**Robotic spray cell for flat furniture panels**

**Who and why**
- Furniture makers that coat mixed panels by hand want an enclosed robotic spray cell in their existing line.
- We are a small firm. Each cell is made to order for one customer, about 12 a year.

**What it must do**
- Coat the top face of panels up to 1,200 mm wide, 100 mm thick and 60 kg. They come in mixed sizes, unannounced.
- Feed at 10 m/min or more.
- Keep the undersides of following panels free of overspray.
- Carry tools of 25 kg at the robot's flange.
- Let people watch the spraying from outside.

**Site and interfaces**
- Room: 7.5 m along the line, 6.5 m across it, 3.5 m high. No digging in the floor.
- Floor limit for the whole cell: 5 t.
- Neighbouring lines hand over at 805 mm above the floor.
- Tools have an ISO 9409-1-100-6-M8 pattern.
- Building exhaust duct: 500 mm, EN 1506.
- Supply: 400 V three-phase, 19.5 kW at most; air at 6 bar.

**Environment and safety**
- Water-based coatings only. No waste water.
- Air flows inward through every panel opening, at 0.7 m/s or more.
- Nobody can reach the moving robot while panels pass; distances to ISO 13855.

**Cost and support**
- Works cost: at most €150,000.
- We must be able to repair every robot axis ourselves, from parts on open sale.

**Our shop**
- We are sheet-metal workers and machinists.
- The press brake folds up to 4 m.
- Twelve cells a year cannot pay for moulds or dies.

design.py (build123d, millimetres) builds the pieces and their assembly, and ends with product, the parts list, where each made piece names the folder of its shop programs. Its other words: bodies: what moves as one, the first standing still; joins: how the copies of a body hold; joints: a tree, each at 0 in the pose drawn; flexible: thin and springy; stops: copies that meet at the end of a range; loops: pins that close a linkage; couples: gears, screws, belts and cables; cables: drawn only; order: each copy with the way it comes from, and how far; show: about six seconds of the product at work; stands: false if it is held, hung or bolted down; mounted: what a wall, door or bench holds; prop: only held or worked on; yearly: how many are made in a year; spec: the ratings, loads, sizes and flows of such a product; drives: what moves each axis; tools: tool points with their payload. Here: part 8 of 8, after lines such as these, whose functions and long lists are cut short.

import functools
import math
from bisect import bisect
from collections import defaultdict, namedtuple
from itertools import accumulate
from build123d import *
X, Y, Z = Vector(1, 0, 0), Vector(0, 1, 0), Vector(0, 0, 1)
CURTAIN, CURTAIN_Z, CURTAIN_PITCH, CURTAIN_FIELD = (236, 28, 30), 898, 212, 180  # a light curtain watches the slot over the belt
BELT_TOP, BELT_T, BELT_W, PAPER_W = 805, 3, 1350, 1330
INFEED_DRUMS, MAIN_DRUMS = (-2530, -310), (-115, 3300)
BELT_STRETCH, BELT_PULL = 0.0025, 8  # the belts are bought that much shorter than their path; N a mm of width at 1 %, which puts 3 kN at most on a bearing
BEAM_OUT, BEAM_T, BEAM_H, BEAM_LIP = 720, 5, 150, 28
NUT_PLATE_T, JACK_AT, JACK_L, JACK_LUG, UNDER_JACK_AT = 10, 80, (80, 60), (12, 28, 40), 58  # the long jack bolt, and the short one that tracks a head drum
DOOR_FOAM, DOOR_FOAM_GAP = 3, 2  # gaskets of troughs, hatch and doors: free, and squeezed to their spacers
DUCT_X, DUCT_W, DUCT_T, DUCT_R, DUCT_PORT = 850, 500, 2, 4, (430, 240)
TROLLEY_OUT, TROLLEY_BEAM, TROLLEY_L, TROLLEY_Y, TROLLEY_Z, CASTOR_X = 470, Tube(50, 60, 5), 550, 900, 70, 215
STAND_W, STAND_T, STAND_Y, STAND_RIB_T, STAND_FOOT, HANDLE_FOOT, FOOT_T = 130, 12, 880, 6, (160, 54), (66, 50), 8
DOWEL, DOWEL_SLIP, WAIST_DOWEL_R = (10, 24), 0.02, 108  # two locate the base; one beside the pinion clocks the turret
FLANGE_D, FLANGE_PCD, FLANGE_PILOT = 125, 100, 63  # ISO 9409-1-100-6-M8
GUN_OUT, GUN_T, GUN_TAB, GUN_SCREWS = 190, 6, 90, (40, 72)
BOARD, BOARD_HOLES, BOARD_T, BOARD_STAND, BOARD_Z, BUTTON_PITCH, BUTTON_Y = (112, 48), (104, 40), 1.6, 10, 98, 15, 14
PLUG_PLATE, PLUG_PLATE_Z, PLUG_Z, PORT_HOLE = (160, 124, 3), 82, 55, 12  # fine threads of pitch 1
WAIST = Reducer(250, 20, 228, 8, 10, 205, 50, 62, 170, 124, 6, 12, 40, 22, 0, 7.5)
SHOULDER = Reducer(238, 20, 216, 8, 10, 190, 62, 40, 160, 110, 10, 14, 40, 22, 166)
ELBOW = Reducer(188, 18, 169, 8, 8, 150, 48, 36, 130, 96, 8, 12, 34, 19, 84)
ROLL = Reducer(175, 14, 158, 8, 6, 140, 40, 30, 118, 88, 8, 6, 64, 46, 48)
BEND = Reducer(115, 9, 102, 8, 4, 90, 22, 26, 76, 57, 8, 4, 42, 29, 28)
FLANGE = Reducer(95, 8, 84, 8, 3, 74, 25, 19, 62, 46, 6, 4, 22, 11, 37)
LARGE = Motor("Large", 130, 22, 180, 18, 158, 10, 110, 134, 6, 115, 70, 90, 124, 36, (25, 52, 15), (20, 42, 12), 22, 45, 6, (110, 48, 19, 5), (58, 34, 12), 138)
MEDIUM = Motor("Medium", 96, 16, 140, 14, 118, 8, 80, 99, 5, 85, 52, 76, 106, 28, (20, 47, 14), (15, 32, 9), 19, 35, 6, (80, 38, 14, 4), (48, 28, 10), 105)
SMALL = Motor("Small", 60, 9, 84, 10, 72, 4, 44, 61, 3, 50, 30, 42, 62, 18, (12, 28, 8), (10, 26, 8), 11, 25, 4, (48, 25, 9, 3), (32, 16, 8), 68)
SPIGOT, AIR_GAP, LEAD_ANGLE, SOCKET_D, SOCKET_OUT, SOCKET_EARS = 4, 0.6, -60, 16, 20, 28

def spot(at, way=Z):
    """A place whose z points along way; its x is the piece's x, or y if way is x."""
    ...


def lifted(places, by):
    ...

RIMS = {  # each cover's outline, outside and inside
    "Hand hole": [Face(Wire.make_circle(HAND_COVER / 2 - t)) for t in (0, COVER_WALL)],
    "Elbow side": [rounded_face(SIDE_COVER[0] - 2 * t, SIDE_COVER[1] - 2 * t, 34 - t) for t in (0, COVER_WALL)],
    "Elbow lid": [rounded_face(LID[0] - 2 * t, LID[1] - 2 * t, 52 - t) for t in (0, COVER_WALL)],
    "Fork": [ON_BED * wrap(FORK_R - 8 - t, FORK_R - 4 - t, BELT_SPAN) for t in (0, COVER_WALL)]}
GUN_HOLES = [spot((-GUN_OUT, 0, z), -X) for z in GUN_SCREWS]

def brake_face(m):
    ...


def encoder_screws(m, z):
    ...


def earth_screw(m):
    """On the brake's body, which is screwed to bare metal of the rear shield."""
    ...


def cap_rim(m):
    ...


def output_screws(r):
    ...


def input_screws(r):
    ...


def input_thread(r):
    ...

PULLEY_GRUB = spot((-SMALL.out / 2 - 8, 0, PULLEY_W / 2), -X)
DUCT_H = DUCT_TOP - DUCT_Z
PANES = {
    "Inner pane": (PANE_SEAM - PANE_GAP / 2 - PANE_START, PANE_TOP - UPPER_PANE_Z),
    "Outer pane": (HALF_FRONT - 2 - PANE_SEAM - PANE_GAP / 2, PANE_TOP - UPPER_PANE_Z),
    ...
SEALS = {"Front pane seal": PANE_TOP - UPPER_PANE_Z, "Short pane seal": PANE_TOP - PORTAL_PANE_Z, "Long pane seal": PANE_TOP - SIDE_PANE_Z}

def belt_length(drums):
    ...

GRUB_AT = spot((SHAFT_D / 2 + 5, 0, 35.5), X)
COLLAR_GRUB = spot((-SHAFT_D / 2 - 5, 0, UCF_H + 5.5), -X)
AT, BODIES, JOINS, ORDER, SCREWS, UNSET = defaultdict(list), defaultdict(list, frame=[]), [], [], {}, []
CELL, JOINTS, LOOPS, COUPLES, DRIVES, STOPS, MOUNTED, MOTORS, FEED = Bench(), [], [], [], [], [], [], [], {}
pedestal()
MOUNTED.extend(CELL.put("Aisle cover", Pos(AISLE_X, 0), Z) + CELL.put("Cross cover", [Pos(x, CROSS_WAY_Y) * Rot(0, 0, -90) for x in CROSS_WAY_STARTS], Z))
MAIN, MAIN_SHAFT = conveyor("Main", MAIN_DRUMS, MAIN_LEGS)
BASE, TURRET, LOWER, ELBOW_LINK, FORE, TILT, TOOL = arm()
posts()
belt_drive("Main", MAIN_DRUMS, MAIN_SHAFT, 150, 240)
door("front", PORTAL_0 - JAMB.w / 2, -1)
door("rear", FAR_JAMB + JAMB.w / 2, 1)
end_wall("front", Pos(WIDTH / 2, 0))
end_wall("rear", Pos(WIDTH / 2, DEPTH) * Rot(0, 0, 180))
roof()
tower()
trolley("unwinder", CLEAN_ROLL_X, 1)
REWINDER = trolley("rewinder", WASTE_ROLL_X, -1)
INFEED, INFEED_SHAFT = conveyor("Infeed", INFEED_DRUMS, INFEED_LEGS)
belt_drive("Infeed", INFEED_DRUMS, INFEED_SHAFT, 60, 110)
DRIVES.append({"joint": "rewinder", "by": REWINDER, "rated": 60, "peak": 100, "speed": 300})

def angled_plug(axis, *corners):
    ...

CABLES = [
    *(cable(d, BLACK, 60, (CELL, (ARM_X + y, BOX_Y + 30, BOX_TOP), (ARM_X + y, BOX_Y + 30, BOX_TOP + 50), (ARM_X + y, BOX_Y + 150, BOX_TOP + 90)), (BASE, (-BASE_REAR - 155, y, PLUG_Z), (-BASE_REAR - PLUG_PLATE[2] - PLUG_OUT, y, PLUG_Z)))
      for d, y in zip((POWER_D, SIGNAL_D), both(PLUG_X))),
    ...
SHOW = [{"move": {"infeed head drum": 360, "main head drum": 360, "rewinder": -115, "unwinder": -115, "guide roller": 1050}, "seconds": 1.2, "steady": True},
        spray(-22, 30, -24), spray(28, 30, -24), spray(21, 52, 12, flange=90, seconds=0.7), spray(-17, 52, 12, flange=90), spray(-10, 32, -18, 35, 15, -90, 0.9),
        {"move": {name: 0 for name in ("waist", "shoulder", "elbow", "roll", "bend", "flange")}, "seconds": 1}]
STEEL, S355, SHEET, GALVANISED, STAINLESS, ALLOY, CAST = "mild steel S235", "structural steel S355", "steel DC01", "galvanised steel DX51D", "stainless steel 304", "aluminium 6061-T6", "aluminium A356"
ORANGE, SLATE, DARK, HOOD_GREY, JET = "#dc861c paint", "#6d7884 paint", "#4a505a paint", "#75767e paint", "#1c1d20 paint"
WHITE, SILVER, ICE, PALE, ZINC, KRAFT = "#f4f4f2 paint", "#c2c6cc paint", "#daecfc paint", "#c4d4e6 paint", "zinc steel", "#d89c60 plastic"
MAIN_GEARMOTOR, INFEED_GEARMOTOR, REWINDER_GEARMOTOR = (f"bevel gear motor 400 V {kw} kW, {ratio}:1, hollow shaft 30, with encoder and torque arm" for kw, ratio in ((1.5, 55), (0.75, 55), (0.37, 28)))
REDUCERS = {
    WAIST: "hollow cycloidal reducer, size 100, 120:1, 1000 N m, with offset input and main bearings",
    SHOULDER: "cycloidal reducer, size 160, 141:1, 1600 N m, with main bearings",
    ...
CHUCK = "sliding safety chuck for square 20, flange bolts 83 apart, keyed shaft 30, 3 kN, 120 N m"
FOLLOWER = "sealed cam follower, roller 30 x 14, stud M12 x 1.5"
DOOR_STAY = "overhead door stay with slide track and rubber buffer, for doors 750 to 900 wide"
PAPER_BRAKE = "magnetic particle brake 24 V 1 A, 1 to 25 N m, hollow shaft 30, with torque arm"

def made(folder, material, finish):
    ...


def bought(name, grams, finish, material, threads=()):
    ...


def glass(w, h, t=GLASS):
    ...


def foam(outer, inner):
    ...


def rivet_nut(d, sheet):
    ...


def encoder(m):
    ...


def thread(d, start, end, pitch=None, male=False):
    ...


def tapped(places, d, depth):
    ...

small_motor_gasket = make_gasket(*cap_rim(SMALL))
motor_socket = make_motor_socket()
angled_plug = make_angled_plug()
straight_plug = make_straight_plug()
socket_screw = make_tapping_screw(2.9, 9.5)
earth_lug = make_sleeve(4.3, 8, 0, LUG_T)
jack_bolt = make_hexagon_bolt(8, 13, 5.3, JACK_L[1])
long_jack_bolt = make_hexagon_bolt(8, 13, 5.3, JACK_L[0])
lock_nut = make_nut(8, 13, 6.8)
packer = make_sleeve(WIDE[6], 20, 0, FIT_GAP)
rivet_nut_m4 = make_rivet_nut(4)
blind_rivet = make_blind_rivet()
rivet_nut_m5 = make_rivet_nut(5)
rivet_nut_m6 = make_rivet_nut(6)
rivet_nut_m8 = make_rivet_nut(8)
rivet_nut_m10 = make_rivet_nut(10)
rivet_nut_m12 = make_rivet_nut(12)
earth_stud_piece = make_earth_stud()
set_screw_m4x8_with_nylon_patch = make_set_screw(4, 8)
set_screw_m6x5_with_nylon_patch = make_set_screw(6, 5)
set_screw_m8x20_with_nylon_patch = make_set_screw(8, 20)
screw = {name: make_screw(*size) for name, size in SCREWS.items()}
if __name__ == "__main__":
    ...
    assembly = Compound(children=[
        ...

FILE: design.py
        *[place * small_motor_gasket for place in AT["Small motor gasket"]],  # Small motor gasket
        *[place * motor_socket for place in AT["Motor socket"]],  # Motor socket
        *[place * angled_plug for place in AT["Angled plug"]],  # Angled plug
        *[place * straight_plug for place in AT["Straight plug"]],  # Straight plug
        *[place * socket_screw for place in AT["Socket screw"]],  # Socket screw
        *[place * earth_lug for place in AT["Earth lug"]],  # Earth lug
        *[place * jack_bolt for place in AT["Jack bolt"]],  # Jack bolt
        *[place * long_jack_bolt for place in AT["Long jack bolt"]],  # Long jack bolt
        *[place * lock_nut for place in AT["Lock nut"]],  # Lock nut
        *[place * packer for place in AT["Packer"]],  # Packer
        *[place * rivet_nut_m4 for place in AT["Rivet nut M4"]],  # Rivet nut M4
        *[place * blind_rivet for place in AT["Blind rivet"]],  # Blind rivet
        *[place * rivet_nut_m5 for place in AT["Rivet nut M5"]],  # Rivet nut M5
        *[place * rivet_nut_m6 for place in AT["Rivet nut M6"]],  # Rivet nut M6

        *[place * rivet_nut_m8 for place in AT["Rivet nut M8"]],  # Rivet nut M8
        *[place * rivet_nut_m10 for place in AT["Rivet nut M10"]],  # Rivet nut M10
        *[place * rivet_nut_m12 for place in AT["Rivet nut M12"]],  # Rivet nut M12
        *[place * earth_stud_piece for place in AT["Earth stud"]],  # Earth stud
        *[place * set_screw_m4x8_with_nylon_patch for place in AT["Set screw M4x8 with nylon patch"]],  # Set screw M4x8 with nylon patch
        *[place * set_screw_m6x5_with_nylon_patch for place in AT["Set screw M6x5 with nylon patch"]],  # Set screw M6x5 with nylon patch
        *[place * set_screw_m8x20_with_nylon_patch for place in AT["Set screw M8x20 with nylon patch"]],  # Set screw M8x20 with nylon patch
        *[place * screw["Cap screw M3x6 with nylon patch"] for place in AT["Cap screw M3x6 with nylon patch"]],  # Cap screw M3x6 with nylon patch
        *[place * screw["Cap screw M3x8 with nylon patch"] for place in AT["Cap screw M3x8 with nylon patch"]],  # Cap screw M3x8 with nylon patch
        *[place * screw["Cap screw M3x12 with nylon patch"] for place in AT["Cap screw M3x12 with nylon patch"]],  # Cap screw M3x12 with nylon patch
        *[place * screw["Cap screw M3x16 with nylon patch"] for place in AT["Cap screw M3x16 with nylon patch"]],  # Cap screw M3x16 with nylon patch
        *[place * screw["Cap screw M3x30 with nylon patch"] for place in AT["Cap screw M3x30 with nylon patch"]],  # Cap screw M3x30 with nylon patch
        *[place * screw["Cap screw M4x6 with nylon patch"] for place in AT["Cap screw M4x6 with nylon patch"]],  # Cap screw M4x6 with nylon patch
        *[place * screw["Cap screw M4x14 with nylon patch"] for place in AT["Cap screw M4x14 with nylon patch"]],  # Cap screw M4x14 with nylon patch
        *[place * screw["Cap screw M4x16 with nylon patch"] for place in AT["Cap screw M4x16 with nylon patch"]],  # Cap screw M4x16 with nylon patch
        *[place * screw["Cap screw M4x18 with nylon patch"] for place in AT["Cap screw M4x18 with nylon patch"]],  # Cap screw M4x18 with nylon patch
        *[place * screw["Cap screw M4x20 with nylon patch"] for place in AT["Cap screw M4x20 with nylon patch"]],  # Cap screw M4x20 with nylon patch
        *[place * screw["Cap screw M4x35 with nylon patch"] for place in AT["Cap screw M4x35 with nylon patch"]],  # Cap screw M4x35 with nylon patch
        *[place * screw["Cap screw M4x45 with nylon patch"] for place in AT["Cap screw M4x45 with nylon patch"]],  # Cap screw M4x45 with nylon patch
        *[place * screw["Cap screw M5x12 with nylon patch"] for place in AT["Cap screw M5x12 with nylon patch"]],  # Cap screw M5x12 with nylon patch
        *[place * screw["Cap screw M5x16 with nylon patch"] for place in AT["Cap screw M5x16 with nylon patch"]],  # Cap screw M5x16 with nylon patch
        *[place * screw["Cap screw M5x18 with nylon patch"] for place in AT["Cap screw M5x18 with nylon patch"]],  # Cap screw M5x18 with nylon patch
        *[place * screw["Cap screw M5x20 with nylon patch"] for place in AT["Cap screw M5x20 with nylon patch"]],  # Cap screw M5x20 with nylon patch
        *[place * screw["Cap screw M5x25 with nylon patch"] for place in AT["Cap screw M5x25 with nylon patch"]],  # Cap screw M5x25 with nylon patch
        *[place * screw["Cap screw M5x55 with nylon patch"] for place in AT["Cap screw M5x55 with nylon patch"]],  # Cap screw M5x55 with nylon patch
        *[place * screw["Cap screw M6x16 with nylon patch"] for place in AT["Cap screw M6x16 with nylon patch"]],  # Cap screw M6x16 with nylon patch
        *[place * screw["Cap screw M6x25 with nylon patch"] for place in AT["Cap screw M6x25 with nylon patch"]],  # Cap screw M6x25 with nylon patch
        *[place * screw["Cap screw M6x30 with nylon patch"] for place in AT["Cap screw M6x30 with nylon patch"]],  # Cap screw M6x30 with nylon patch
        *[place * screw["Cap screw M8x20 with nylon patch"] for place in AT["Cap screw M8x20 with nylon patch"]],  # Cap screw M8x20 with nylon patch
        *[place * screw["Cap screw M8x30 with nylon patch"] for place in AT["Cap screw M8x30 with nylon patch"]],  # Cap screw M8x30 with nylon patch
        *[place * screw["Cap screw M8x35 with nylon patch"] for place in AT["Cap screw M8x35 with nylon patch"]],  # Cap screw M8x35 with nylon patch
        *[place * screw["Cap screw M10x30 with nylon patch"] for place in AT["Cap screw M10x30 with nylon patch"]],  # Cap screw M10x30 with nylon patch
        *[place * screw["Cap screw M10x35 with nylon patch"] for place in AT["Cap screw M10x35 with nylon patch"]],  # Cap screw M10x35 with nylon patch
        *[place * screw["Cap screw M10x40 with nylon patch"] for place in AT["Cap screw M10x40 with nylon patch"]],  # Cap screw M10x40 with nylon patch
        *[place * screw["Cap screw M12x45 with nylon patch"] for place in AT["Cap screw M12x45 with nylon patch"]],  # Cap screw M12x45 with nylon patch
        *[place * screw["Cap screw M12x50 with nylon patch"] for place in AT["Cap screw M12x50 with nylon patch"]],  # Cap screw M12x50 with nylon patch
        *[place * screw["Cap screw M12x70 with nylon patch"] for place in AT["Cap screw M12x70 with nylon patch"]],  # Cap screw M12x70 with nylon patch
        *[place * screw["Cap screw M12x80 with nylon patch"] for place in AT["Cap screw M12x80 with nylon patch"]],  # Cap screw M12x80 with nylon patch
        *[place * screw["Cap screw M14x50 with nylon patch"] for place in AT["Cap screw M14x50 with nylon patch"]],  # Cap screw M14x50 with nylon patch
        *[place * screw["Cap screw M16x40 with nylon patch"] for place in AT["Cap screw M16x40 with nylon patch"]],  # Cap screw M16x40 with nylon patch
        *[place * screw["Button screw M3x8 with nylon patch"] for place in AT["Button screw M3x8 with nylon patch"]],  # Button screw M3x8 with nylon patch
        *[place * screw["Button screw M4x6"] for place in AT["Button screw M4x6"]],  # Button screw M4x6
        *[place * screw["Button screw M4x12"] for place in AT["Button screw M4x12"]],  # Button screw M4x12
        *[place * screw["Button screw M5x8 with nylon patch"] for place in AT["Button screw M5x8 with nylon patch"]],  # Button screw M5x8 with nylon patch
        *[place * screw["Button screw M5x12 with nylon patch"] for place in AT["Button screw M5x12 with nylon patch"]],  # Button screw M5x12 with nylon patch
        *[place * screw["Button screw M5x16 with nylon patch"] for place in AT["Button screw M5x16 with nylon patch"]],  # Button screw M5x16 with nylon patch
        *[place * screw["Button screw M6x8 with nylon patch"] for place in AT["Button screw M6x8 with nylon patch"]],  # Button screw M6x8 with nylon patch
        *[place * screw["Button screw M6x20 with nylon patch"] for place in AT["Button screw M6x20 with nylon patch"]],  # Button screw M6x20 with nylon patch
        *[place * screw["Button screw M8x25 with nylon patch"] for place in AT["Button screw M8x25 with nylon patch"]],  # Button screw M8x25 with nylon patch
        *[place * screw["Button screw M10x25 with nylon patch"] for place in AT["Button screw M10x25 with nylon patch"]],  # Button screw M10x25 with nylon patch
    ])

product = {
    "name": "Robotic spray cell with a six-axis industrial arm",
    "yearly": 12,
    "pieces": {
        # Booth
        "Post": made("post", STEEL, SLATE),
        "Post plate": made("post_plate", STEEL, SLATE),
        "Post cover": made("post_cover", SHEET, ORANGE),
        "Front base rail": made("front_base_rail", STEEL, DARK),
        "Side base rail": made("side_base_rail", STEEL, DARK),
        "Top beam": made("top_beam", STEEL, SLATE),
        "Side beam": made("side_beam", STEEL, SLATE),
        "Mullion": made("mullion", STEEL, SLATE),
        "Sill rail": made("sill_rail", STEEL, SLATE),
        "Glazing rail": made("glazing_rail", STEEL, SLATE),
        "Glazing stile": made("glazing_stile", STEEL, SLATE),
        "Portal jamb": made("portal_jamb", STEEL, SLATE),
        "Door jamb": made("door_jamb", STEEL, SLATE),
        "Far door jamb": made("far_door_jamb", STEEL, SLATE),
        "Front roof strut": made("front_roof_strut", STEEL, DARK),
        "Rear roof strut": made("rear_roof_strut", STEEL, DARK),
        "Portal tube": made("portal_tube", STEEL, SLATE),
        "Portal sill": made("portal_sill", STEEL, SLATE),
        "Transom": made("transom", STEEL, SLATE),
        "Transom rail": made("transom_rail", STEEL, SLATE),
        "Sash rail": made("sash_rail", STEEL, SILVER),
        "Sash stile": made("sash_stile", STEEL, SILVER),
        "Portal upright": made("portal_upright", STEEL, SILVER),
        "Portal rail": made("portal_rail", STEEL, SILVER),
        "Portal guard": made("portal_guard", "PET", "clear"),
        "Drive guard": made("drive_guard", "PET", "clear"),
        "Stop plate": made("stop_plate", STEEL, SLATE),
        "End stile": made("end_stile", STEEL, SLATE),
        "Gusset": made("gusset", STEEL, JET),
        "Skirt panel": made("skirt_panel", SHEET, DARK),
        "Lower panel": made("lower_panel", SHEET, ICE),
        "Duct panel": made("duct_panel", SHEET, ICE),
        "Service panel": made("service_panel", SHEET, ICE),
        "Service plate": made("service_plate", STEEL, ZINC),
        "Pane ledge": made("pane_ledge", STEEL, SLATE),
        "Inner pane": glass(*PANES["Inner pane"]),
        "Outer pane": glass(*PANES["Outer pane"]),
        "Window pane": glass(*PANES["Window pane"]),
        "Side pane": glass(*PANES["Side pane"]),
        "Transom pane": glass(*PANES["Transom pane"]),
        "Portal pane": glass(*PANES["Portal pane"]),
        "Door pane": glass(*PANES["Door pane"]),
        "Front pane seal": bought("glazing joint strip 6 x 6, cut to length", round(SEALS["Front pane seal"] * 0.04), "black rubber", "rubber EPDM"),
        "Short pane seal": bought("glazing joint strip 6 x 6, cut to length", round(SEALS["Short pane seal"] * 0.04), "black rubber", "rubber EPDM"),
        "Long pane seal": bought("glazing joint strip 6 x 6, cut to length", round(SEALS["Long pane seal"] * 0.04), "black rubber", "rubber EPDM"),
        "Exit hood": made("exit_hood", SHEET, HOOD_GREY),
        "Entry hood": made("hood", SHEET, JET),
        "Door hinge stile": made("door_hinge_stile", STEEL, DARK),
        "Door lock stile": made("door_lock_stile", STEEL, DARK),
        "Door rail": made("door_rail", STEEL, DARK),
        "Door top rail": made("door_top_rail", STEEL, DARK),
        "Door hinge pin": bought("weld-on lift-off hinge 100 x 16", 70, DARK, STEEL),
        "Door hinge cap": bought("weld-on lift-off hinge 100 x 16", 60, DARK, STEEL),
        "Door knob": bought("knob 26 with stud M6 x 16", 12, "black plastic", "PA6", [thread(6, (0, 0, 0), (0, 0, -16), male=True)]),
        "Door spacer": bought("spacer washer 7 x 12 x 2", 1.2, ZINC, STEEL),
        "Door stay track": bought(DOOR_STAY, 290, "aluminium", ALLOY),
        "Door stay arm": bought(DOOR_STAY, 290, "stainless steel", STAINLESS),
        "Door stay bracket": bought(DOOR_STAY, 85, "stainless steel", STAINLESS),
        "Door interlock": bought("magnetic guard lock switch 24 V 0.25 A, 500 N, two safety channels, escape release", 260, "black plastic", "PA6"),
        "Door lock target": bought("coded armature for a magnetic guard lock", 60, "zinc steel", STEEL),
        "Photocell": bought("photoelectric sensor 24 V 30 mA", 50, "black plastic", "ABS"),
        "Light curtain sender": bought(f"safety light curtain sender, type 4, 14 mm, field {CURTAIN_FIELD}, 24 V 0.05 A", 250, JET, ALLOY),
        "Light curtain receiver": bought(f"safety light curtain receiver, type 4, 14 mm, field {CURTAIN_FIELD}, 24 V 0.15 A, two safety outputs, partial muting", 260, JET, ALLOY),
        # Roof
        "End roof tray": made("end_roof_tray", SHEET, JET),
        "Middle roof tray": made("middle_roof_tray", SHEET, JET),
        "Filter tray": made("filter_tray", SHEET, WHITE),
        "Lamp tray": made("lamp_tray", SHEET, WHITE),
        "Grille": made("grille", SHEET, WHITE),
        "Ceiling filter": bought("ceiling filter mat M5, 439 x 439 x 20", 120, "#55585c plastic", "felt"),
        "Luminaire": bought("sealed LED luminaire 230 V 50 W, zone 2", 3500, "white plastic", "PC"),
        "Plenum wall": made("plenum_wall", SHEET, SLATE),
        "Left plenum end": made("left_plenum_end", SHEET, SLATE),
        "Right plenum end": made("right_plenum_end", SHEET, SLATE),
        "Plenum top": made("plenum_top", SHEET, SLATE),
        "Plenum hatch": made("plenum_hatch", SHEET, PALE),
        "Plenum bearer": made("plenum_bearer", STEEL, SLATE),
        "Filter bearer": made("filter_bearer", STEEL, WHITE),
        "Supply fan": bought("short-cased axial fan 400 V 0.75 kW, 4500 m3/h at 200 Pa, with guard", 16000, "zinc steel", STEEL),
        "Roof grommet": {**bought("push-in rubber grommet, hole 20, bore 15, panel 2", 2, "black rubber", "rubber"), "flexible": True},
        "Baffle rail": made("baffle_rail", STEEL, SLATE),
        # Conveyors
        "Main front beam": made("main_front_beam", STEEL, DARK),
        "Main rear beam": made("main_rear_beam", STEEL, DARK),
        "Main stringer": made("main_stringer", STEEL, DARK),
        "Infeed front beam": made("infeed_front_beam", STEEL, PALE),
        "Infeed rear beam": made("infeed_rear_beam", STEEL, PALE),
        "Infeed stringer": made("infeed_stringer", STEEL, PALE),
        "Leg": made("leg", STEEL, PALE),
        "Cross tube": made("cross_tube", STEEL, PALE),
        "Leg strut": made("leg_strut", STEEL, PALE),
        "Leg plate": made("leg_plate", STEEL, PALE),
        "Foot plate": made("foot_plate", STEEL, PALE),
        "Levelling foot": bought("levelling foot M16 x 90, pad 60", 380, "zinc steel", STEEL, [thread(16, (0, 0, 125), (0, 0, 34), male=True)]),
        "Foot lock nut": {"bought": "ISO4035 M16"},
        "Jack lug": made("jack_lug", STEEL, DARK),
        "Nut plate": made("nut_plate", STEEL, ZINC),
        "Slider bed": made("slider_bed", GALVANISED, ZINC),
        "Drive journal": made("drive_journal", S355, "steel"),
        "Plain journal": made("plain_journal", S355, "steel"),
        "Drum core": made("drum_core", STEEL, "steel"),
        "Drum disc": made("drum_disc", STEEL, "steel"),
        "Drum shell": made("drum_shell", STEEL, "steel"),
        "Flange bearing housing": bought("square flange ball bearing, shaft 30, bolts 83 apart", 950, SLATE, "cast iron"),
        "Flange bearing insert": bought("square flange ball bearing, shaft 30, bolts 83 apart", 220, "steel", "bearing steel 100Cr6", tapped([GRUB_AT], 6, 5)),
        "Drive key": bought("parallel key DIN6885 A 8 x 7 x 70, steel C45", 30, "steel", "steel C45"),
        "Main gearmotor case": bought(MAIN_GEARMOTOR, 29000, DARK, "aluminium A380"),
        "Main gearmotor shaft": bought(MAIN_GEARMOTOR, 900, "steel", "steel C45", tapped([COLLAR_GRUB], 6, 5)),
        "Infeed gearmotor case": bought(INFEED_GEARMOTOR, 22000, DARK, "aluminium A380"),
        "Infeed gearmotor shaft": bought(INFEED_GEARMOTOR, 900, "steel", "steel C45", tapped([COLLAR_GRUB], 6, 5)),
        "Rewinder gearmotor case": bought(REWINDER_GEARMOTOR, 17000, DARK, "aluminium A380"),
        "Rewinder gearmotor shaft": bought(REWINDER_GEARMOTOR, 900, "steel", "steel C45", tapped([COLLAR_GRUB], 6, 5)),
        "Main belt": bought(f"endless conveyor belt, solvent-resistant, {BELT_W} x {belt_length(MAIN_DRUMS)} x {BELT_T}, {BELT_PULL} N/mm at 1 %", 33000, "black rubber", "rubber NBR"),
        "Infeed belt": bought(f"endless conveyor belt, antistatic, {BELT_W} x {belt_length(INFEED_DRUMS)} x {BELT_T}, {BELT_PULL} N/mm at 1 %", 22000, "#6f93c8 plastic", "rubber NBR"),
        "Infeed nose plate": made("infeed_nose_plate", STEEL, DARK),
        "Guide plate": made("guide_plate", STEEL, DARK),
        "Guide roller axle": bought("conveyor roller 50 x 1370, axle 14 tapped M8", 1740, "zinc steel", STEEL, tapped([spot((0, 0, s * BEAM_OUT), Z * s) for s in (-1, 1)], 8, 25)),
        "Guide roller shell": bought("conveyor roller 50 x 1370, axle 14 tapped M8", 1400, "aluminium", ALLOY),
        "Transfer roller axle": bought("conveyor roller 30 x 1370, axle 14 with plain ends 10", 1740, "zinc steel", STEEL),
        "Transfer roller shell": bought("conveyor roller 30 x 1370, axle 14 with plain ends 10", 800, "aluminium", ALLOY),
        "Front trough": made("front_trough", STAINLESS, "stainless steel"),
        "Rear trough": made("rear_trough", STAINLESS, "stainless steel"),
        "Front trough end": made("front_trough_end", STAINLESS, "stainless steel"),
        "Rear trough end": made("rear_trough_end", STAINLESS, "stainless steel"),
        "Trough ledge": made("trough_ledge", STAINLESS, "stainless steel"),
        "Trough filter": bought("pleated card paint filter 1098 x 315 x 50", 450, "#2c2c2e plastic", "card"),
        "Duct channel": made("duct_channel", GALVANISED, ZINC),
        "Front duct channel": made("front_duct_channel", GALVANISED, ZINC),
        "Duct lid": made("duct_lid", GALVANISED, ZINC),
        "Duct step": made("duct_step", GALVANISED, ZINC),
        "Duct hatch": made("duct_hatch", GALVANISED, ZINC),
        "Duct hatch gasket": bought(f"closed-cell EPDM foam tape {DOOR_FOAM} x 35, self-adhesive, cut to length", 45, "black rubber", "foam"),
        "Port gasket": bought(f"closed-cell EPDM foam tape {DOOR_FOAM} x 30, self-adhesive, cut to length", 22, "black rubber", "foam"),
        "Duct end": made("duct_end", GALVANISED, ZINC),
        "Duct strap": made("duct_strap", STEEL, SILVER),
        "Duct foot": made("duct_foot", STEEL, SILVER),
        "Scanner side": made("scanner_side", SHEET, PALE),
        "Scanner cover": made("scanner_cover", SHEET, PALE),
        "Scanner wall": made("scanner_wall", SHEET, JET),
        "Scanner roof": made("scanner_roof", SHEET, DARK),
        "Scanner foot": made("scanner_foot", STEEL, PALE),
        "Scanner bridge": made("scanner_bridge", STEEL, DARK),
        "3D scanner": bought("3D laser profile sensor 24 V 0.6 A, Ethernet", 2800, "black plastic", ALLOY),
        "Emergency stop station": bought("emergency stop station, mushroom 40, two NC contacts 24 V", 190, "yellow plastic", "PC"),
        "Paper web": {**bought("kraft paper web 1330 wide", 650, KRAFT, "card"), "prop": True, "flexible": True},
        # Exhaust tower
        "Tower floor": made("tower_floor", STEEL, JET),
        "Tower casing": made("tower_casing", SHEET, JET),
        "Tower back": made("tower_back", SHEET, JET),
        "Tower deck": made("tower_deck", STEEL, JET),
        "Tower roof": made("tower_roof", SHEET, JET),
        "Filter door": made("filter_door", SHEET, JET),
        "Fan door": made("fan_door", SHEET, JET),
        "Filter door gasket": bought(f"closed-cell EPDM foam tape {DOOR_FOAM} x 35, self-adhesive, cut to length", 50, "black rubber", "foam"),
        "Fan door gasket": bought(f"closed-cell EPDM foam tape {DOOR_FOAM} x 35, self-adhesive, cut to length", 40, "black rubber", "foam"),
        "Clean-out door": made("clean_out_door", SHEET, JET),
        "Clean-out door gasket": bought(f"closed-cell EPDM foam tape {DOOR_FOAM} x 35, self-adhesive, cut to length", 35, "black rubber", "foam"),
        "Duct collar": bought(f"EPDM wall collar with self-gripping cuff, for duct {DUCT_W} x {DUCT_H:g}", 230, "black rubber", "rubber EPDM"),
        "Inlet frame": made("inlet_frame", GALVANISED, ZINC),
        "Tower ledge": made("tower_ledge", STEEL, JET),
        "Tower filter": bought("glass fibre paint-stop filter in a frame, 1344 x 744 x 50", 2600, "#7aa06a plastic", "felt"),
        "Panel grommet": {**bought("push-in rubber grommet, hole 20, bore 15, panel 1.5", 2, "black rubber", "rubber"), "flexible": True},
        "Tower grommet": {**bought("push-in rubber grommet, hole 20, bore 15, panel 2", 2, "black rubber", "rubber"), "flexible": True},
        "Exhaust fan": bought("non-sparking plug fan 400 V 5.5 kW, 6500 m3/h at 1500 Pa, with guard", 70000, "zinc steel", STEEL),
        "Outlet spigot": bought("flanged duct spigot 500 with wire guard, galvanised", 4500, JET, STEEL),
        "Airflow switch": bought("differential pressure switch 24 V, 100 to 1500 Pa, low and high contacts", 150, "grey plastic", "PC"),
        # Trolleys
        "Trolley beam": made("trolley_beam", STEEL, JET),
        "Dock spine": made("dock_spine", STEEL, JET),
        "Middle spine": made("middle_spine", STEEL, JET),
        "Stand": made("stand", STEEL, DARK),
        "Saddle stand": made("saddle_stand", STEEL, DARK),
        "Saddle keeper": made("saddle_keeper", STEEL, ZINC),
        "Stand rib": made("stand_rib", STEEL, DARK),
        "Stand foot": made("stand_foot", STEEL, DARK),
        "Handle foot": made("handle_foot", STEEL, DARK),
        "Handle upright": made("handle_upright", STEEL, DARK),
        "Handle bar": made("handle_bar", STEEL, DARK),
        "Handle plug": bought("tube end plug for tube dia. 25 x 2", 3, "black plastic", "polyethylene"),
        "Beam plug": bought("tube end plug for tube 60 x 50 x 5", 16, "black plastic", "polyethylene"),
        "Levelling castor": bought("levelling castor, wheel 42, stem M12 x 25, 250 kg", 620, "#8a8d90 paint", "aluminium A380", [thread(12, (0, 0, TROLLEY_Z + 25), (0, 0, TROLLEY_Z), male=True)]),
        "Reel tube": made("reel_tube", S355, "steel"),
        "Saddle journal": made("saddle_journal", S355, "steel"),
        "Chuck journal": made("chuck_journal", S355, "steel"),
        "Core cone": made("core_cone", ALLOY, "aluminium"),
        "Draw collar": made("draw_collar", ALLOY, "aluminium"),
        "Paper roll": bought("roll of kraft paper 1330 wide, core 76", 135000, KRAFT, "card"),
        "Safety chuck housing": bought(CHUCK, 2200, DARK, "cast iron"),
        "Safety chuck spindle": bought(CHUCK, 3600, "steel", "steel C45"),
        "Safety chuck ring": bought(CHUCK, 700, "steel", "steel C45"),
        "Cam follower stud": bought(FOLLOWER, 45, "steel", "bearing steel 100Cr6", [thread(12, (0, 0, 0), (0, 0, -STAND_T), 1.5, True)]),
        "Cam follower ring": bought(FOLLOWER, 45, "steel", "bearing steel 100Cr6"),
        "Keeper bolt": {"bought": "ISO4017 M8x20"},
        "Drag brake case": bought(PAPER_BRAKE, 4500, DARK, "cast iron"),
        "Drag brake shaft": bought(PAPER_BRAKE, 900, "steel", "steel C45", tapped([COLLAR_GRUB], 6, 5)),
        "Roll sensor": bought("laser distance sensor 24 V 40 mA, 15 to 300 mm, analogue, side view", 60, "black plastic", "ABS"),
        "Trolley connector": bought("keyed industrial connector with its plug, 16 poles and earth, 500 V 16 A", 260, "#8a8d90 paint", "aluminium A380"),
        "Dock bracket": made("dock_bracket", STEEL, DARK),
        "Dock buffer": bought("plastic dock buffer 90 x 70 x 110", 620, "#5c6068 plastic", "HDPE"),
        "Star knob": bought("star knob 40 with stud M8 x 25", 35, "black plastic", "PA6", [thread(8, (0, 0, 0), (0, 0, -25), male=True)]),
        # Pedestal
        "Pedestal foot": made("pedestal_foot", STEEL, DARK),
        "Pedestal column": made("pedestal_column", STEEL, DARK),
        "Pedestal rib": made("pedestal_rib", STEEL, DARK),
        "Pedestal top": made("pedestal_top", STEEL, DARK),
        "Aisle cover": made("aisle_cover", GALVANISED, ZINC),
        "Cross cover": made("cross_cover", GALVANISED, ZINC),
        "Paint pump": bought("air-driven diaphragm paint pump 7 bar, with air regulator and second air outlet", 4800, "aluminium", ALLOY),
        "Terminal box": bought("terminal box 400 V 40 A IP66, with glands and earth bar", 4800, "grey plastic", "PC"),
        "Release enable button": bought("shrouded hold-to-run push button in a box, IP66, two NO and one NC contacts 24 V 6 A", 170, "grey plastic", "PC"),
        # Arm
        "Base": made("base", "ductile iron", WHITE),
        "Turret": made("turret", CAST, WHITE),
        "Lower arm": made("lower_arm", CAST, WHITE),
        "Elbow housing": made("elbow_housing", CAST, WHITE),
        "Forearm": made("forearm", CAST, WHITE),
        "Wrist fork": made("wrist_fork", CAST, WHITE),
        "Wrist housing": made("wrist_housing", CAST, WHITE),
        "Hand hole cover": made("hand_hole_cover", "ASA", "white plastic"),
        "Elbow side cover": made("elbow_side_cover", "ASA", "white plastic"),
        "Elbow lid": made("elbow_lid", "ASA", "white plastic"),
        "Belt cover": made("belt_cover", "ASA", "white plastic"),
        "Cable cover": made("cable_cover", "ASA", "white plastic"),
        "Hand hole gasket": foam(*RIMS["Hand hole"]),
        "Elbow side gasket": foam(*RIMS["Elbow side"]),
        "Elbow lid gasket": foam(*RIMS["Elbow lid"]),
        "Fork gasket": foam(*RIMS["Fork"]),
        "Cover sleeve M5": bought("knurled headed compression limiter for M5, 9 long", 1.6, "stainless steel", STAINLESS),
        "Cover sleeve M3": bought("knurled headed compression limiter for M3, 9 long", 0.6, "stainless steel", STAINLESS),
        "Belt shim": bought("shim ring 6.6 x 12 x 1", 0.6, "steel", STEEL),
        "Shoulder stop block": made("shoulder_stop_block", STEEL, WHITE),
        "Elbow stop block": made("elbow_stop_block", STEEL, WHITE),
        "Buffer pad": bought("rubber buffer pad 28 x 16 x 8", 5, "black rubber", "rubber NBR"),
        "Stop dowel": {"bought": "ISO2338 16x40"},
        "Dowel": {"bought": f"ISO2338 {DOWEL[0]}x{DOWEL[1]}"},
        "Waist stop pin": bought("hardened dowel pin 30 m6 x 100", 550, "steel", "bearing steel 100Cr6"),
        "Waist buffer": bought("polyurethane buffer sleeve 42 x 30 x 18, 90 Shore A", 15, "black rubber", "TPU"),
        "Roll motor bracket": made("roll_motor_bracket", STEEL, ZINC),
        "Bend motor plate": made("bend_motor_plate", STEEL, ZINC),
        "Trunnion": made("trunnion", "steel C45", "steel"),
        "Guard tube": made("guard_tube", STEEL, ZINC),
        "Guard flange": made("guard_flange", SHEET, ZINC),
        "Flange drive adapter": made("flange_drive_adapter", ALLOY, WHITE),
        "Tool flange": made("tool_flange", ALLOY, "aluminium"),
        "Gun bracket": made("gun_bracket", "aluminium 5052-H32", "aluminium"),
        "Plug plate": made("plug_plate", "aluminium 5052-H32", "aluminium"),
        "Brake board": made("brake_board", "FR4", "green plastic"),
        "Button membrane": bought("self-adhesive silicone keypad 92 x 16, six plungers", 2.3, "black rubber", "silicone"),
        "Light pipe": bought("light pipe 4 x 11", 0.15, "clear", "PC"),
        "Board standoff": bought("hexagon standoff M3 x 10, male and female", 2, "brass", "brass C360", [thread(3, (0, 0, 0), (0, 0, -4), male=True), thread(3, (0, 0, BOARD_STAND), (0, 0, BOARD_STAND - 7))]),
        "Base socket": bought("keyed circular flange socket, shell 32, up to 40 contacts, 630 V, seven of them 25 A", 110, "nickel", "brass C360"),
        "Bulkhead union": bought("bulkhead union for hose 8, thread M12 x 1", 25, "stainless steel", STAINLESS, [thread(PORT_HOLE, (0, 0, 0), (0, 0, -15), 1, True)]),
        "Junction box": bought("junction box IP67 with 60 terminals, 630 V 32 A", 1500, WHITE, "aluminium A380"),
        "Waist cable clamp": bought("slit rubber cable clamp insert 56 x 20, for five cables", 45, "black rubber", "rubber NBR"),
        "Arm cable insert": bought("slit rubber cable insert 30 x 12, for seven cables", 6, "black rubber", "rubber NBR"),
        "Elbow cable insert": bought("slit rubber cable insert 30 x 12, for three cables", 9, "black rubber", "rubber NBR"),
        "Cable bush": bought("push-in cable bush for tube 40 x 2", 4, "black plastic", "PA6"),
        "Hose guide": bought("hose guide eye, bore 26, with stud M6 x 10", 22, "black plastic", "PA6", [thread(6, (0, 0, 0), (0, 0, -10), male=True)]),
        "Gun valve block": bought("gun valve block: normally shut air solenoid 24 V 2 W and paint regulator, 20 bar", 1100, "black plastic", "acetal (POM)"),
        "Spray gun": bought("automatic air spray gun, needle opened by its atomising air, nozzle 1.4", 700, JET, ALLOY, tapped(lifted(GUN_HOLES, -GUN_T), 6, 14)),
        "Spray gun air cap": bought("automatic air spray gun, needle opened by its atomising air, nozzle 1.4", 110, "#c8581e paint", ALLOY),
        "Tool dowel": {"bought": "ISO2338 8x16"},
        # Reducers and belts
        "Waist reducer case": bought(REDUCERS[WAIST], 10500, "steel", "alloy steel 42CrMo4"),
        "Waist reducer carrier": bought(REDUCERS[WAIST], 9500, WHITE, "alloy steel 42CrMo4"),
        "Waist reducer pinion": bought(REDUCERS[WAIST], 300, "steel", "alloy steel 42CrMo4"),
        "Shoulder reducer case": bought(REDUCERS[SHOULDER], 15200, "steel", "alloy steel 42CrMo4"),
        "Shoulder reducer output": bought(REDUCERS[SHOULDER], 5300, "steel", "alloy steel 42CrMo4", tapped(output_screws(SHOULDER), SHOULDER.om, 2 * SHOULDER.om + 3)),
        "Shoulder reducer input": bought(REDUCERS[SHOULDER], 1600, "steel", "alloy steel 42CrMo4"),
        "Elbow reducer case": bought(REDUCERS[ELBOW], 6000, "steel", "alloy steel 42CrMo4"),
        "Elbow reducer output": bought(REDUCERS[ELBOW], 2800, "steel", "alloy steel 42CrMo4", tapped(output_screws(ELBOW), ELBOW.om, 2 * ELBOW.om + 3)),
        "Elbow reducer input": bought(REDUCERS[ELBOW], 600, "steel", "alloy steel 42CrMo4"),
        "Roll reducer case": bought(REDUCERS[ROLL], 4900, "steel", "alloy steel 42CrMo4"),
        "Roll reducer output": bought(REDUCERS[ROLL], 1900, "steel", "alloy steel 42CrMo4", tapped(output_screws(ROLL), ROLL.om, 2 * ROLL.om + 3)),
        "Roll reducer input": bought(REDUCERS[ROLL], 330, "steel", "alloy steel 42CrMo4", tapped(input_screws(ROLL), input_thread(ROLL), ROLL.tail - ROLL.depth - 0.4)),
        "Bend reducer case": bought(REDUCERS[BEND], 1200, "steel", "alloy steel 42CrMo4"),
        "Bend reducer output": bought(REDUCERS[BEND], 700, "steel", "alloy steel 42CrMo4", tapped(output_screws(BEND), BEND.om, 2 * BEND.om + 3)),
        "Bend reducer input": bought(REDUCERS[BEND], 200, "steel", "alloy steel 42CrMo4", tapped(input_screws(BEND), input_thread(BEND), BEND.tail - BEND.depth - 0.4)),
        "Flange reducer case": bought(REDUCERS[FLANGE], 780, "steel", "alloy steel 42CrMo4"),
        "Flange reducer output": bought(REDUCERS[FLANGE], 420, "steel", "alloy steel 42CrMo4", tapped(output_screws(FLANGE), FLANGE.om, 2 * FLANGE.om + 3)),
        "Flange reducer input": bought(REDUCERS[FLANGE], 110, "steel", "alloy steel 42CrMo4"),
        "Support bearing outer ring": bought("sealed thin section ball bearing 61818 C3, 90 x 115 x 13", 180, "steel", "bearing steel 100Cr6"),
        "Support bearing inner ring": bought("sealed thin section ball bearing 61818 C3, 90 x 115 x 13", 100, "steel", "bearing steel 100Cr6"),
        "Motor pulley": bought("timing pulley HTD 5M, 36 teeth, 15 mm belt, bore 11 with keyway", 130, "aluminium", ALLOY, tapped(lifted([PULLEY_GRUB], 14), 4, 22)),
        "Roll pulley": bought("timing pulley HTD 5M, 48 teeth, 15 mm belt, no flanges, bore 46", 180, "aluminium", ALLOY),
        "Bend pulley": bought("timing pulley HTD 5M, 36 teeth, 15 mm belt, no flanges, bore 29", 100, "aluminium", ALLOY),
        "Roll belt": bought("timing belt HTD 5M, 15 wide, endless, 360 long", 20, "black rubber", "rubber CR"),
        "Bend belt": bought("timing belt HTD 5M, 15 wide, endless, 710 long", 40, "black rubber", "rubber CR"),
        # Servo motors
        "Large motor front shield": made("large_motor_front_shield", ALLOY, WHITE),
        "Large motor jacket": made("large_motor_jacket", ALLOY, WHITE),
        "Large motor rear shield": made("large_motor_rear_shield", ALLOY, WHITE),
        "Large motor shaft": made("large_motor_shaft", "steel C45", "steel"),
        "Large motor cap": made("large_motor_cap", "PA12", "white plastic"),
        "Large motor stator": bought("frameless servo motor 115 x 90, 400 V, 13 N m, 2.7 kW", 4300, "copper", "electrical steel M270-35A"),
        "Large motor rotor": bought("frameless servo motor 115 x 90, 400 V, 13 N m, 2.7 kW", 1900, "steel", STEEL),
        "Large motor front bearing outer ring": {"bought": "BEARING 6205"},
        "Large motor front bearing inner ring": {"bought": "BEARING 6205"},
        "Large motor rear bearing outer ring": {"bought": "BEARING 6004"},
        "Large motor rear bearing inner ring": {"bought": "BEARING 6004"},
        "Large motor brake coil": bought("spring-applied brake 25 N m, 24 V, bore 19", 2200, "blackened steel", STEEL, tapped(encoder_screws(LARGE, brake_face(LARGE) - LARGE.brake[1]), 3, 8) + tapped([earth_screw(LARGE)], 4, 8)),
        "Large motor brake hub": bought("spring-applied brake 25 N m, 24 V, bore 19", 200, "steel", STEEL),
        "Large motor encoder body": bought(encoder(LARGE), 150, "black plastic", "PBT-GF30"),
        "Large motor encoder hub": bought(encoder(LARGE), 30, "steel", STAINLESS),
        "Large motor shaft seal": bought("FKM lip seal 25 x 46 x 5", 12, "black rubber", "rubber FKM"),
        "Large motor key": bought("parallel key DIN6885 A 6 x 6 x 32, steel C45", 9, "steel", "steel C45"),
        "Large motor gasket": foam(*cap_rim(LARGE)),
        "Medium motor front shield": made("medium_motor_front_shield", ALLOY, WHITE),
        "Medium motor jacket": made("medium_motor_jacket", ALLOY, WHITE),
        "Medium motor rear shield": made("medium_motor_rear_shield", ALLOY, WHITE),
        "Medium motor shaft": made("medium_motor_shaft", "steel C45", "steel"),
        "Medium motor cap": made("medium_motor_cap", "PA12", "white plastic"),
        "Medium motor stator": bought("frameless servo motor 85 x 76, 400 V, 7 N m, 1.5 kW", 2000, "copper", "electrical steel M270-35A"),
        "Medium motor rotor": bought("frameless servo motor 85 x 76, 400 V, 7 N m, 1.5 kW", 850, "steel", STEEL),
        "Medium motor front bearing outer ring": {"bought": "BEARING 6204"},
        "Medium motor front bearing inner ring": {"bought": "BEARING 6204"},
        "Medium motor rear bearing outer ring": {"bought": "BEARING 6002"},
        "Medium motor rear bearing inner ring": {"bought": "BEARING 6002"},
        "Medium motor brake coil": bought("spring-applied brake 12 N m, 24 V, bore 14", 950, "blackened steel", STEEL, tapped(encoder_screws(MEDIUM, brake_face(MEDIUM) - MEDIUM.brake[1]), 3, 8) + tapped([earth_screw(MEDIUM)], 4, 8)),
        "Medium motor brake hub": bought("spring-applied brake 12 N m, 24 V, bore 14", 90, "steel", STEEL),
        "Medium motor encoder body": bought(encoder(MEDIUM), 90, "black plastic", "PBT-GF30"),
        "Medium motor encoder hub": bought(encoder(MEDIUM), 20, "steel", STAINLESS),
        "Medium motor shaft seal": bought("FKM lip seal 20 x 40 x 5", 9, "black rubber", "rubber FKM"),
        "Medium motor key": bought("parallel key DIN6885 A 6 x 6 x 22, steel C45", 6, "steel", "steel C45"),
        "Medium motor brake key": bought("parallel key DIN6885 A 5 x 5 x 22, steel C45", 4, "steel", "steel C45"),
        "Medium motor gasket": foam(*cap_rim(MEDIUM)),
        "Small motor front shield": made("small_motor_front_shield", ALLOY, WHITE),
        "Small motor jacket": made("small_motor_jacket", ALLOY, WHITE),
        "Small motor rear shield": made("small_motor_rear_shield", ALLOY, WHITE),
        "Small motor shaft": made("small_motor_shaft", "steel C45", "steel"),
        "Small motor cap": made("small_motor_cap", "PA12", "white plastic"),
        "Small motor stator": bought("frameless servo motor 50 x 42, 400 V, 1.3 N m, 400 W", 400, "copper", "electrical steel M270-35A"),
        "Small motor rotor": bought("frameless servo motor 50 x 42, 400 V, 1.3 N m, 400 W", 140, "steel", STEEL),
        "Small motor front bearing outer ring": {"bought": "BEARING 6001"},
        "Small motor front bearing inner ring": {"bought": "BEARING 6001"},
        "Small motor rear bearing outer ring": {"bought": "BEARING 6000"},
        "Small motor rear bearing inner ring": {"bought": "BEARING 6000"},
        "Small motor brake coil": bought("spring-applied brake 2 N m, 24 V, bore 9", 220, "blackened steel", STEEL, tapped(encoder_screws(SMALL, brake_face(SMALL) - SMALL.brake[1]), 3, 8) + tapped([earth_screw(SMALL)], 4, 8)),
        "Small motor brake hub": bought("spring-applied brake 2 N m, 24 V, bore 9", 25, "steel", STEEL),
        "Small motor encoder body": bought(encoder(SMALL), 25, "black plastic", "PBT-GF30"),
        "Small motor encoder hub": bought(encoder(SMALL), 8, "steel", STAINLESS),
        "Small motor shaft seal": bought("FKM lip seal 12 x 22 x 5", 3, "black rubber", "rubber FKM"),
        "Small motor key": bought("parallel key DIN6885 A 4 x 4 x 14, steel C45", 2, "steel", "steel C45"),
        "Small motor brake key": bought("parallel key DIN6885 A 3 x 3 x 14, steel C45", 1, "steel", "steel C45"),
        "Small motor gasket": foam(*cap_rim(SMALL)),
        "Motor socket": bought("keyed hybrid flange socket, 630 V 18 A, with earth, brake and encoder contacts", 30, "nickel", "brass C360", [thread(SOCKET_D, (0, 0, SOCKET_OUT), (0, 0, SOCKET_OUT - 12), 1, True)]),
        "Angled plug": bought("keyed angled hybrid plug with coupling nut M16 x 1, 630 V 18 A", 35, "nickel", "brass C360", [thread(SOCKET_D, (0, 0, SOCKET_OUT - 10), (0, 0, SOCKET_OUT), 1)]),
        "Straight plug": bought("keyed hybrid plug with coupling nut M16 x 1, 630 V 18 A", 35, "nickel", "brass C360", [thread(SOCKET_D, (0, 0, SOCKET_OUT - 10), (0, 0, SOCKET_OUT), 1)]),
        "Socket screw": {"bought": "TAPPING 2.9x9.5"},
        "Earth lug": bought("serrated ring lug M4, tinned", 0.25, "nickel", "copper"),
        # Screws
        "Jack bolt": {"bought": f"ISO4017 M8x{JACK_L[1]}"},
        "Long jack bolt": {"bought": f"ISO4017 M8x{JACK_L[0]}"},
        "Lock nut": {"bought": "ISO4032 M8"},
        "Packer": bought("spacer washer 7 x 20 x 3", 6.5, ZINC, STEEL),
        "Rivet nut M4": rivet_nut(4, "1.5-3.5"),
        "Blind rivet": bought("closed-end blind rivet ISO 15973 4 x 8, grip 1.5-3.5", 1, "aluminium", "aluminium"),
        "Rivet nut M5": rivet_nut(5, "1.5-3.5"),
        "Rivet nut M6": rivet_nut(6, "1.5-3.5"),
        "Rivet nut M8": rivet_nut(8, "3.5-6.5"),
        "Rivet nut M10": rivet_nut(10, "3.5-6.5"),
        "Rivet nut M12": rivet_nut(12, "3.5-6.5"),
        "Earth stud": bought("weld-on earth stud M6 with nut and ring lug", 12, "stainless steel", STAINLESS),
        "Set screw M4x8 with nylon patch": {"bought": "ISO4026 M4x8"},
        "Set screw M6x5 with nylon patch": {"bought": "ISO4026 M6x5"},
        "Set screw M8x20 with nylon patch": {"bought": "ISO4026 M8x20"},
        **{name: {"bought": f"{kind} M{d}x{length}"} for name, (kind, d, length) in SCREWS.items()}},
    "bodies": {**BODIES, "frame": []},
    "joins": JOINS,
    # The arm's ranges are its own. Waist, shoulder and elbow have hard stops just past them. In the cell the controller's safety-rated zones fence off the roof, walls, conveyor and troughs,
    #   and with the gun's hoses fitted they hold roll and flange to 90 degrees either way
    "joints": JOINTS,
    "stops": STOPS,
    "loops": LOOPS,
    # The belt sets the paper's speed. Each roll's sensor gives its radius, and brake and rewinder follow it in torque, so that the web carries 90 N before the belt and 100 N behind it.
    "couples": COUPLES,
    # The arm's top speeds take 4000 to 5800 rpm, which its motors reach only briefly and below their rated torque.
    "drives": DRIVES,
    "tools": [{"on": "Tool flange-1", "at": TOOL.point(0, 0, 0), "payload_kg": 25}],

    # Supply: the cabinets stand apart and plug into four sockets in the rear wall (arm power, arm signal, cell power, cell signal), whose trunks run to the terminal box on the pedestal.
    #   On a trip the cabinets' safety relay shuts the gun's solenoid, lets the drives brake for 0.5 s (stop category 1), and then drops all drive contactors and the brake rail; the fans run on.
    #   400 V three-phase, main switch and 40 A fuses: six servo amplifiers (25 A peak for axes 1 and 2, 14 A for 3, 4 A for 4 to 6), five inverters (belts 4 and 2 A, rewinder 1.2 A, fans 11 and 2 A).
    #   Amplifiers and inverters each trip on overload. Every 400 V and 230 V cable has an earth core.
    #   230 V, 1 A, 6 A breaker: four luminaires in a chain.   24 V, 6 A, 5 A fuse on the brake board: brake rail.   24 V, 4 A, fused: sensors, interlocks, solenoid, paper brake.   5 V, 1 A: encoders, from their amplifiers.
    # Arm: a power trunk (18 phase cores and earth) and a signal trunk from the two base sockets, in a loop of 1.4 m in the pedestal and through the waist bore to the junction box;
    #   from there one hybrid cable (phases, earth, brake, encoder) to each motor's socket, single leads inside its cap, and one cable to the gun's solenoid.
    #   The brake board takes the brake rail at the signal socket, and its six outputs (0.9, 0.9, 0.7 and 3 x 0.3 A) run to the junction box.
    #   After a trip, the release enable button on the pedestal, while it is held, feeds the board with 24 V from before the safety relay and breaks the controller's release line; each button on the base then opens one brake.
    # Cell: one cable each from the terminal box to the two belt gearmotors (inverters, with encoder pairs), the two fans (inverters), the lamps, the scanner (Ethernet, 24 V), the airflow switch (PLC input),
    #   the two door interlocks and the two light curtains (two channels each of the safety relay,
    #   the six emergency stops (two channels; the two on the infeed in series, and the two at the exit), and the connector of each trolley, for its roll sensor (analogue input) and its gearmotor or paper brake (analogue output).
    # Guarding: a curtain's beams are muted only up to the height of a panel that the scanner has measured.
    #   The safe zones keep arm and gun 850 from both portals and the tool under 1 m/s, from which it stops in 0.3 s; ISO 13855 asks 530, and ISO 13857 asks 850 for the gap under the muted beams.
    # Earth: a wire from the box's earth bar to a stud on the pedestal, on each conveyor and on each wall frame; tower and plenum have a stud on their fan's earth core.
    #   In each motor a lug takes its cable's earth core; the links are earthed through the bare seats of their motors and reducers.
    # Paint and air (6 bar) come through two unions in the rear wall to the pump and its regulator, through the base's unions to the valve block, and on to the gun.
    #   The arm is sealed but not purged, so the cell is for water-based coatings only
    #   The gun is enabled only while the airflow switch finds the suction behind the filters within its window.
    "cables": CABLES,
    "order": ORDER,
    "show": SHOW,
    "stands": False,
    # Posts, pedestal, floor covers and tower are anchored, their anchors left off; levelling feet and castors only stand on the floor
    "mounted": MOUNTED,
    "spec": {"grams": 4100000, "volts": 400, "watts": 19500, "mates": [["Tool flange-1", f"PCD {FLANGE_PCD}"]]},
}
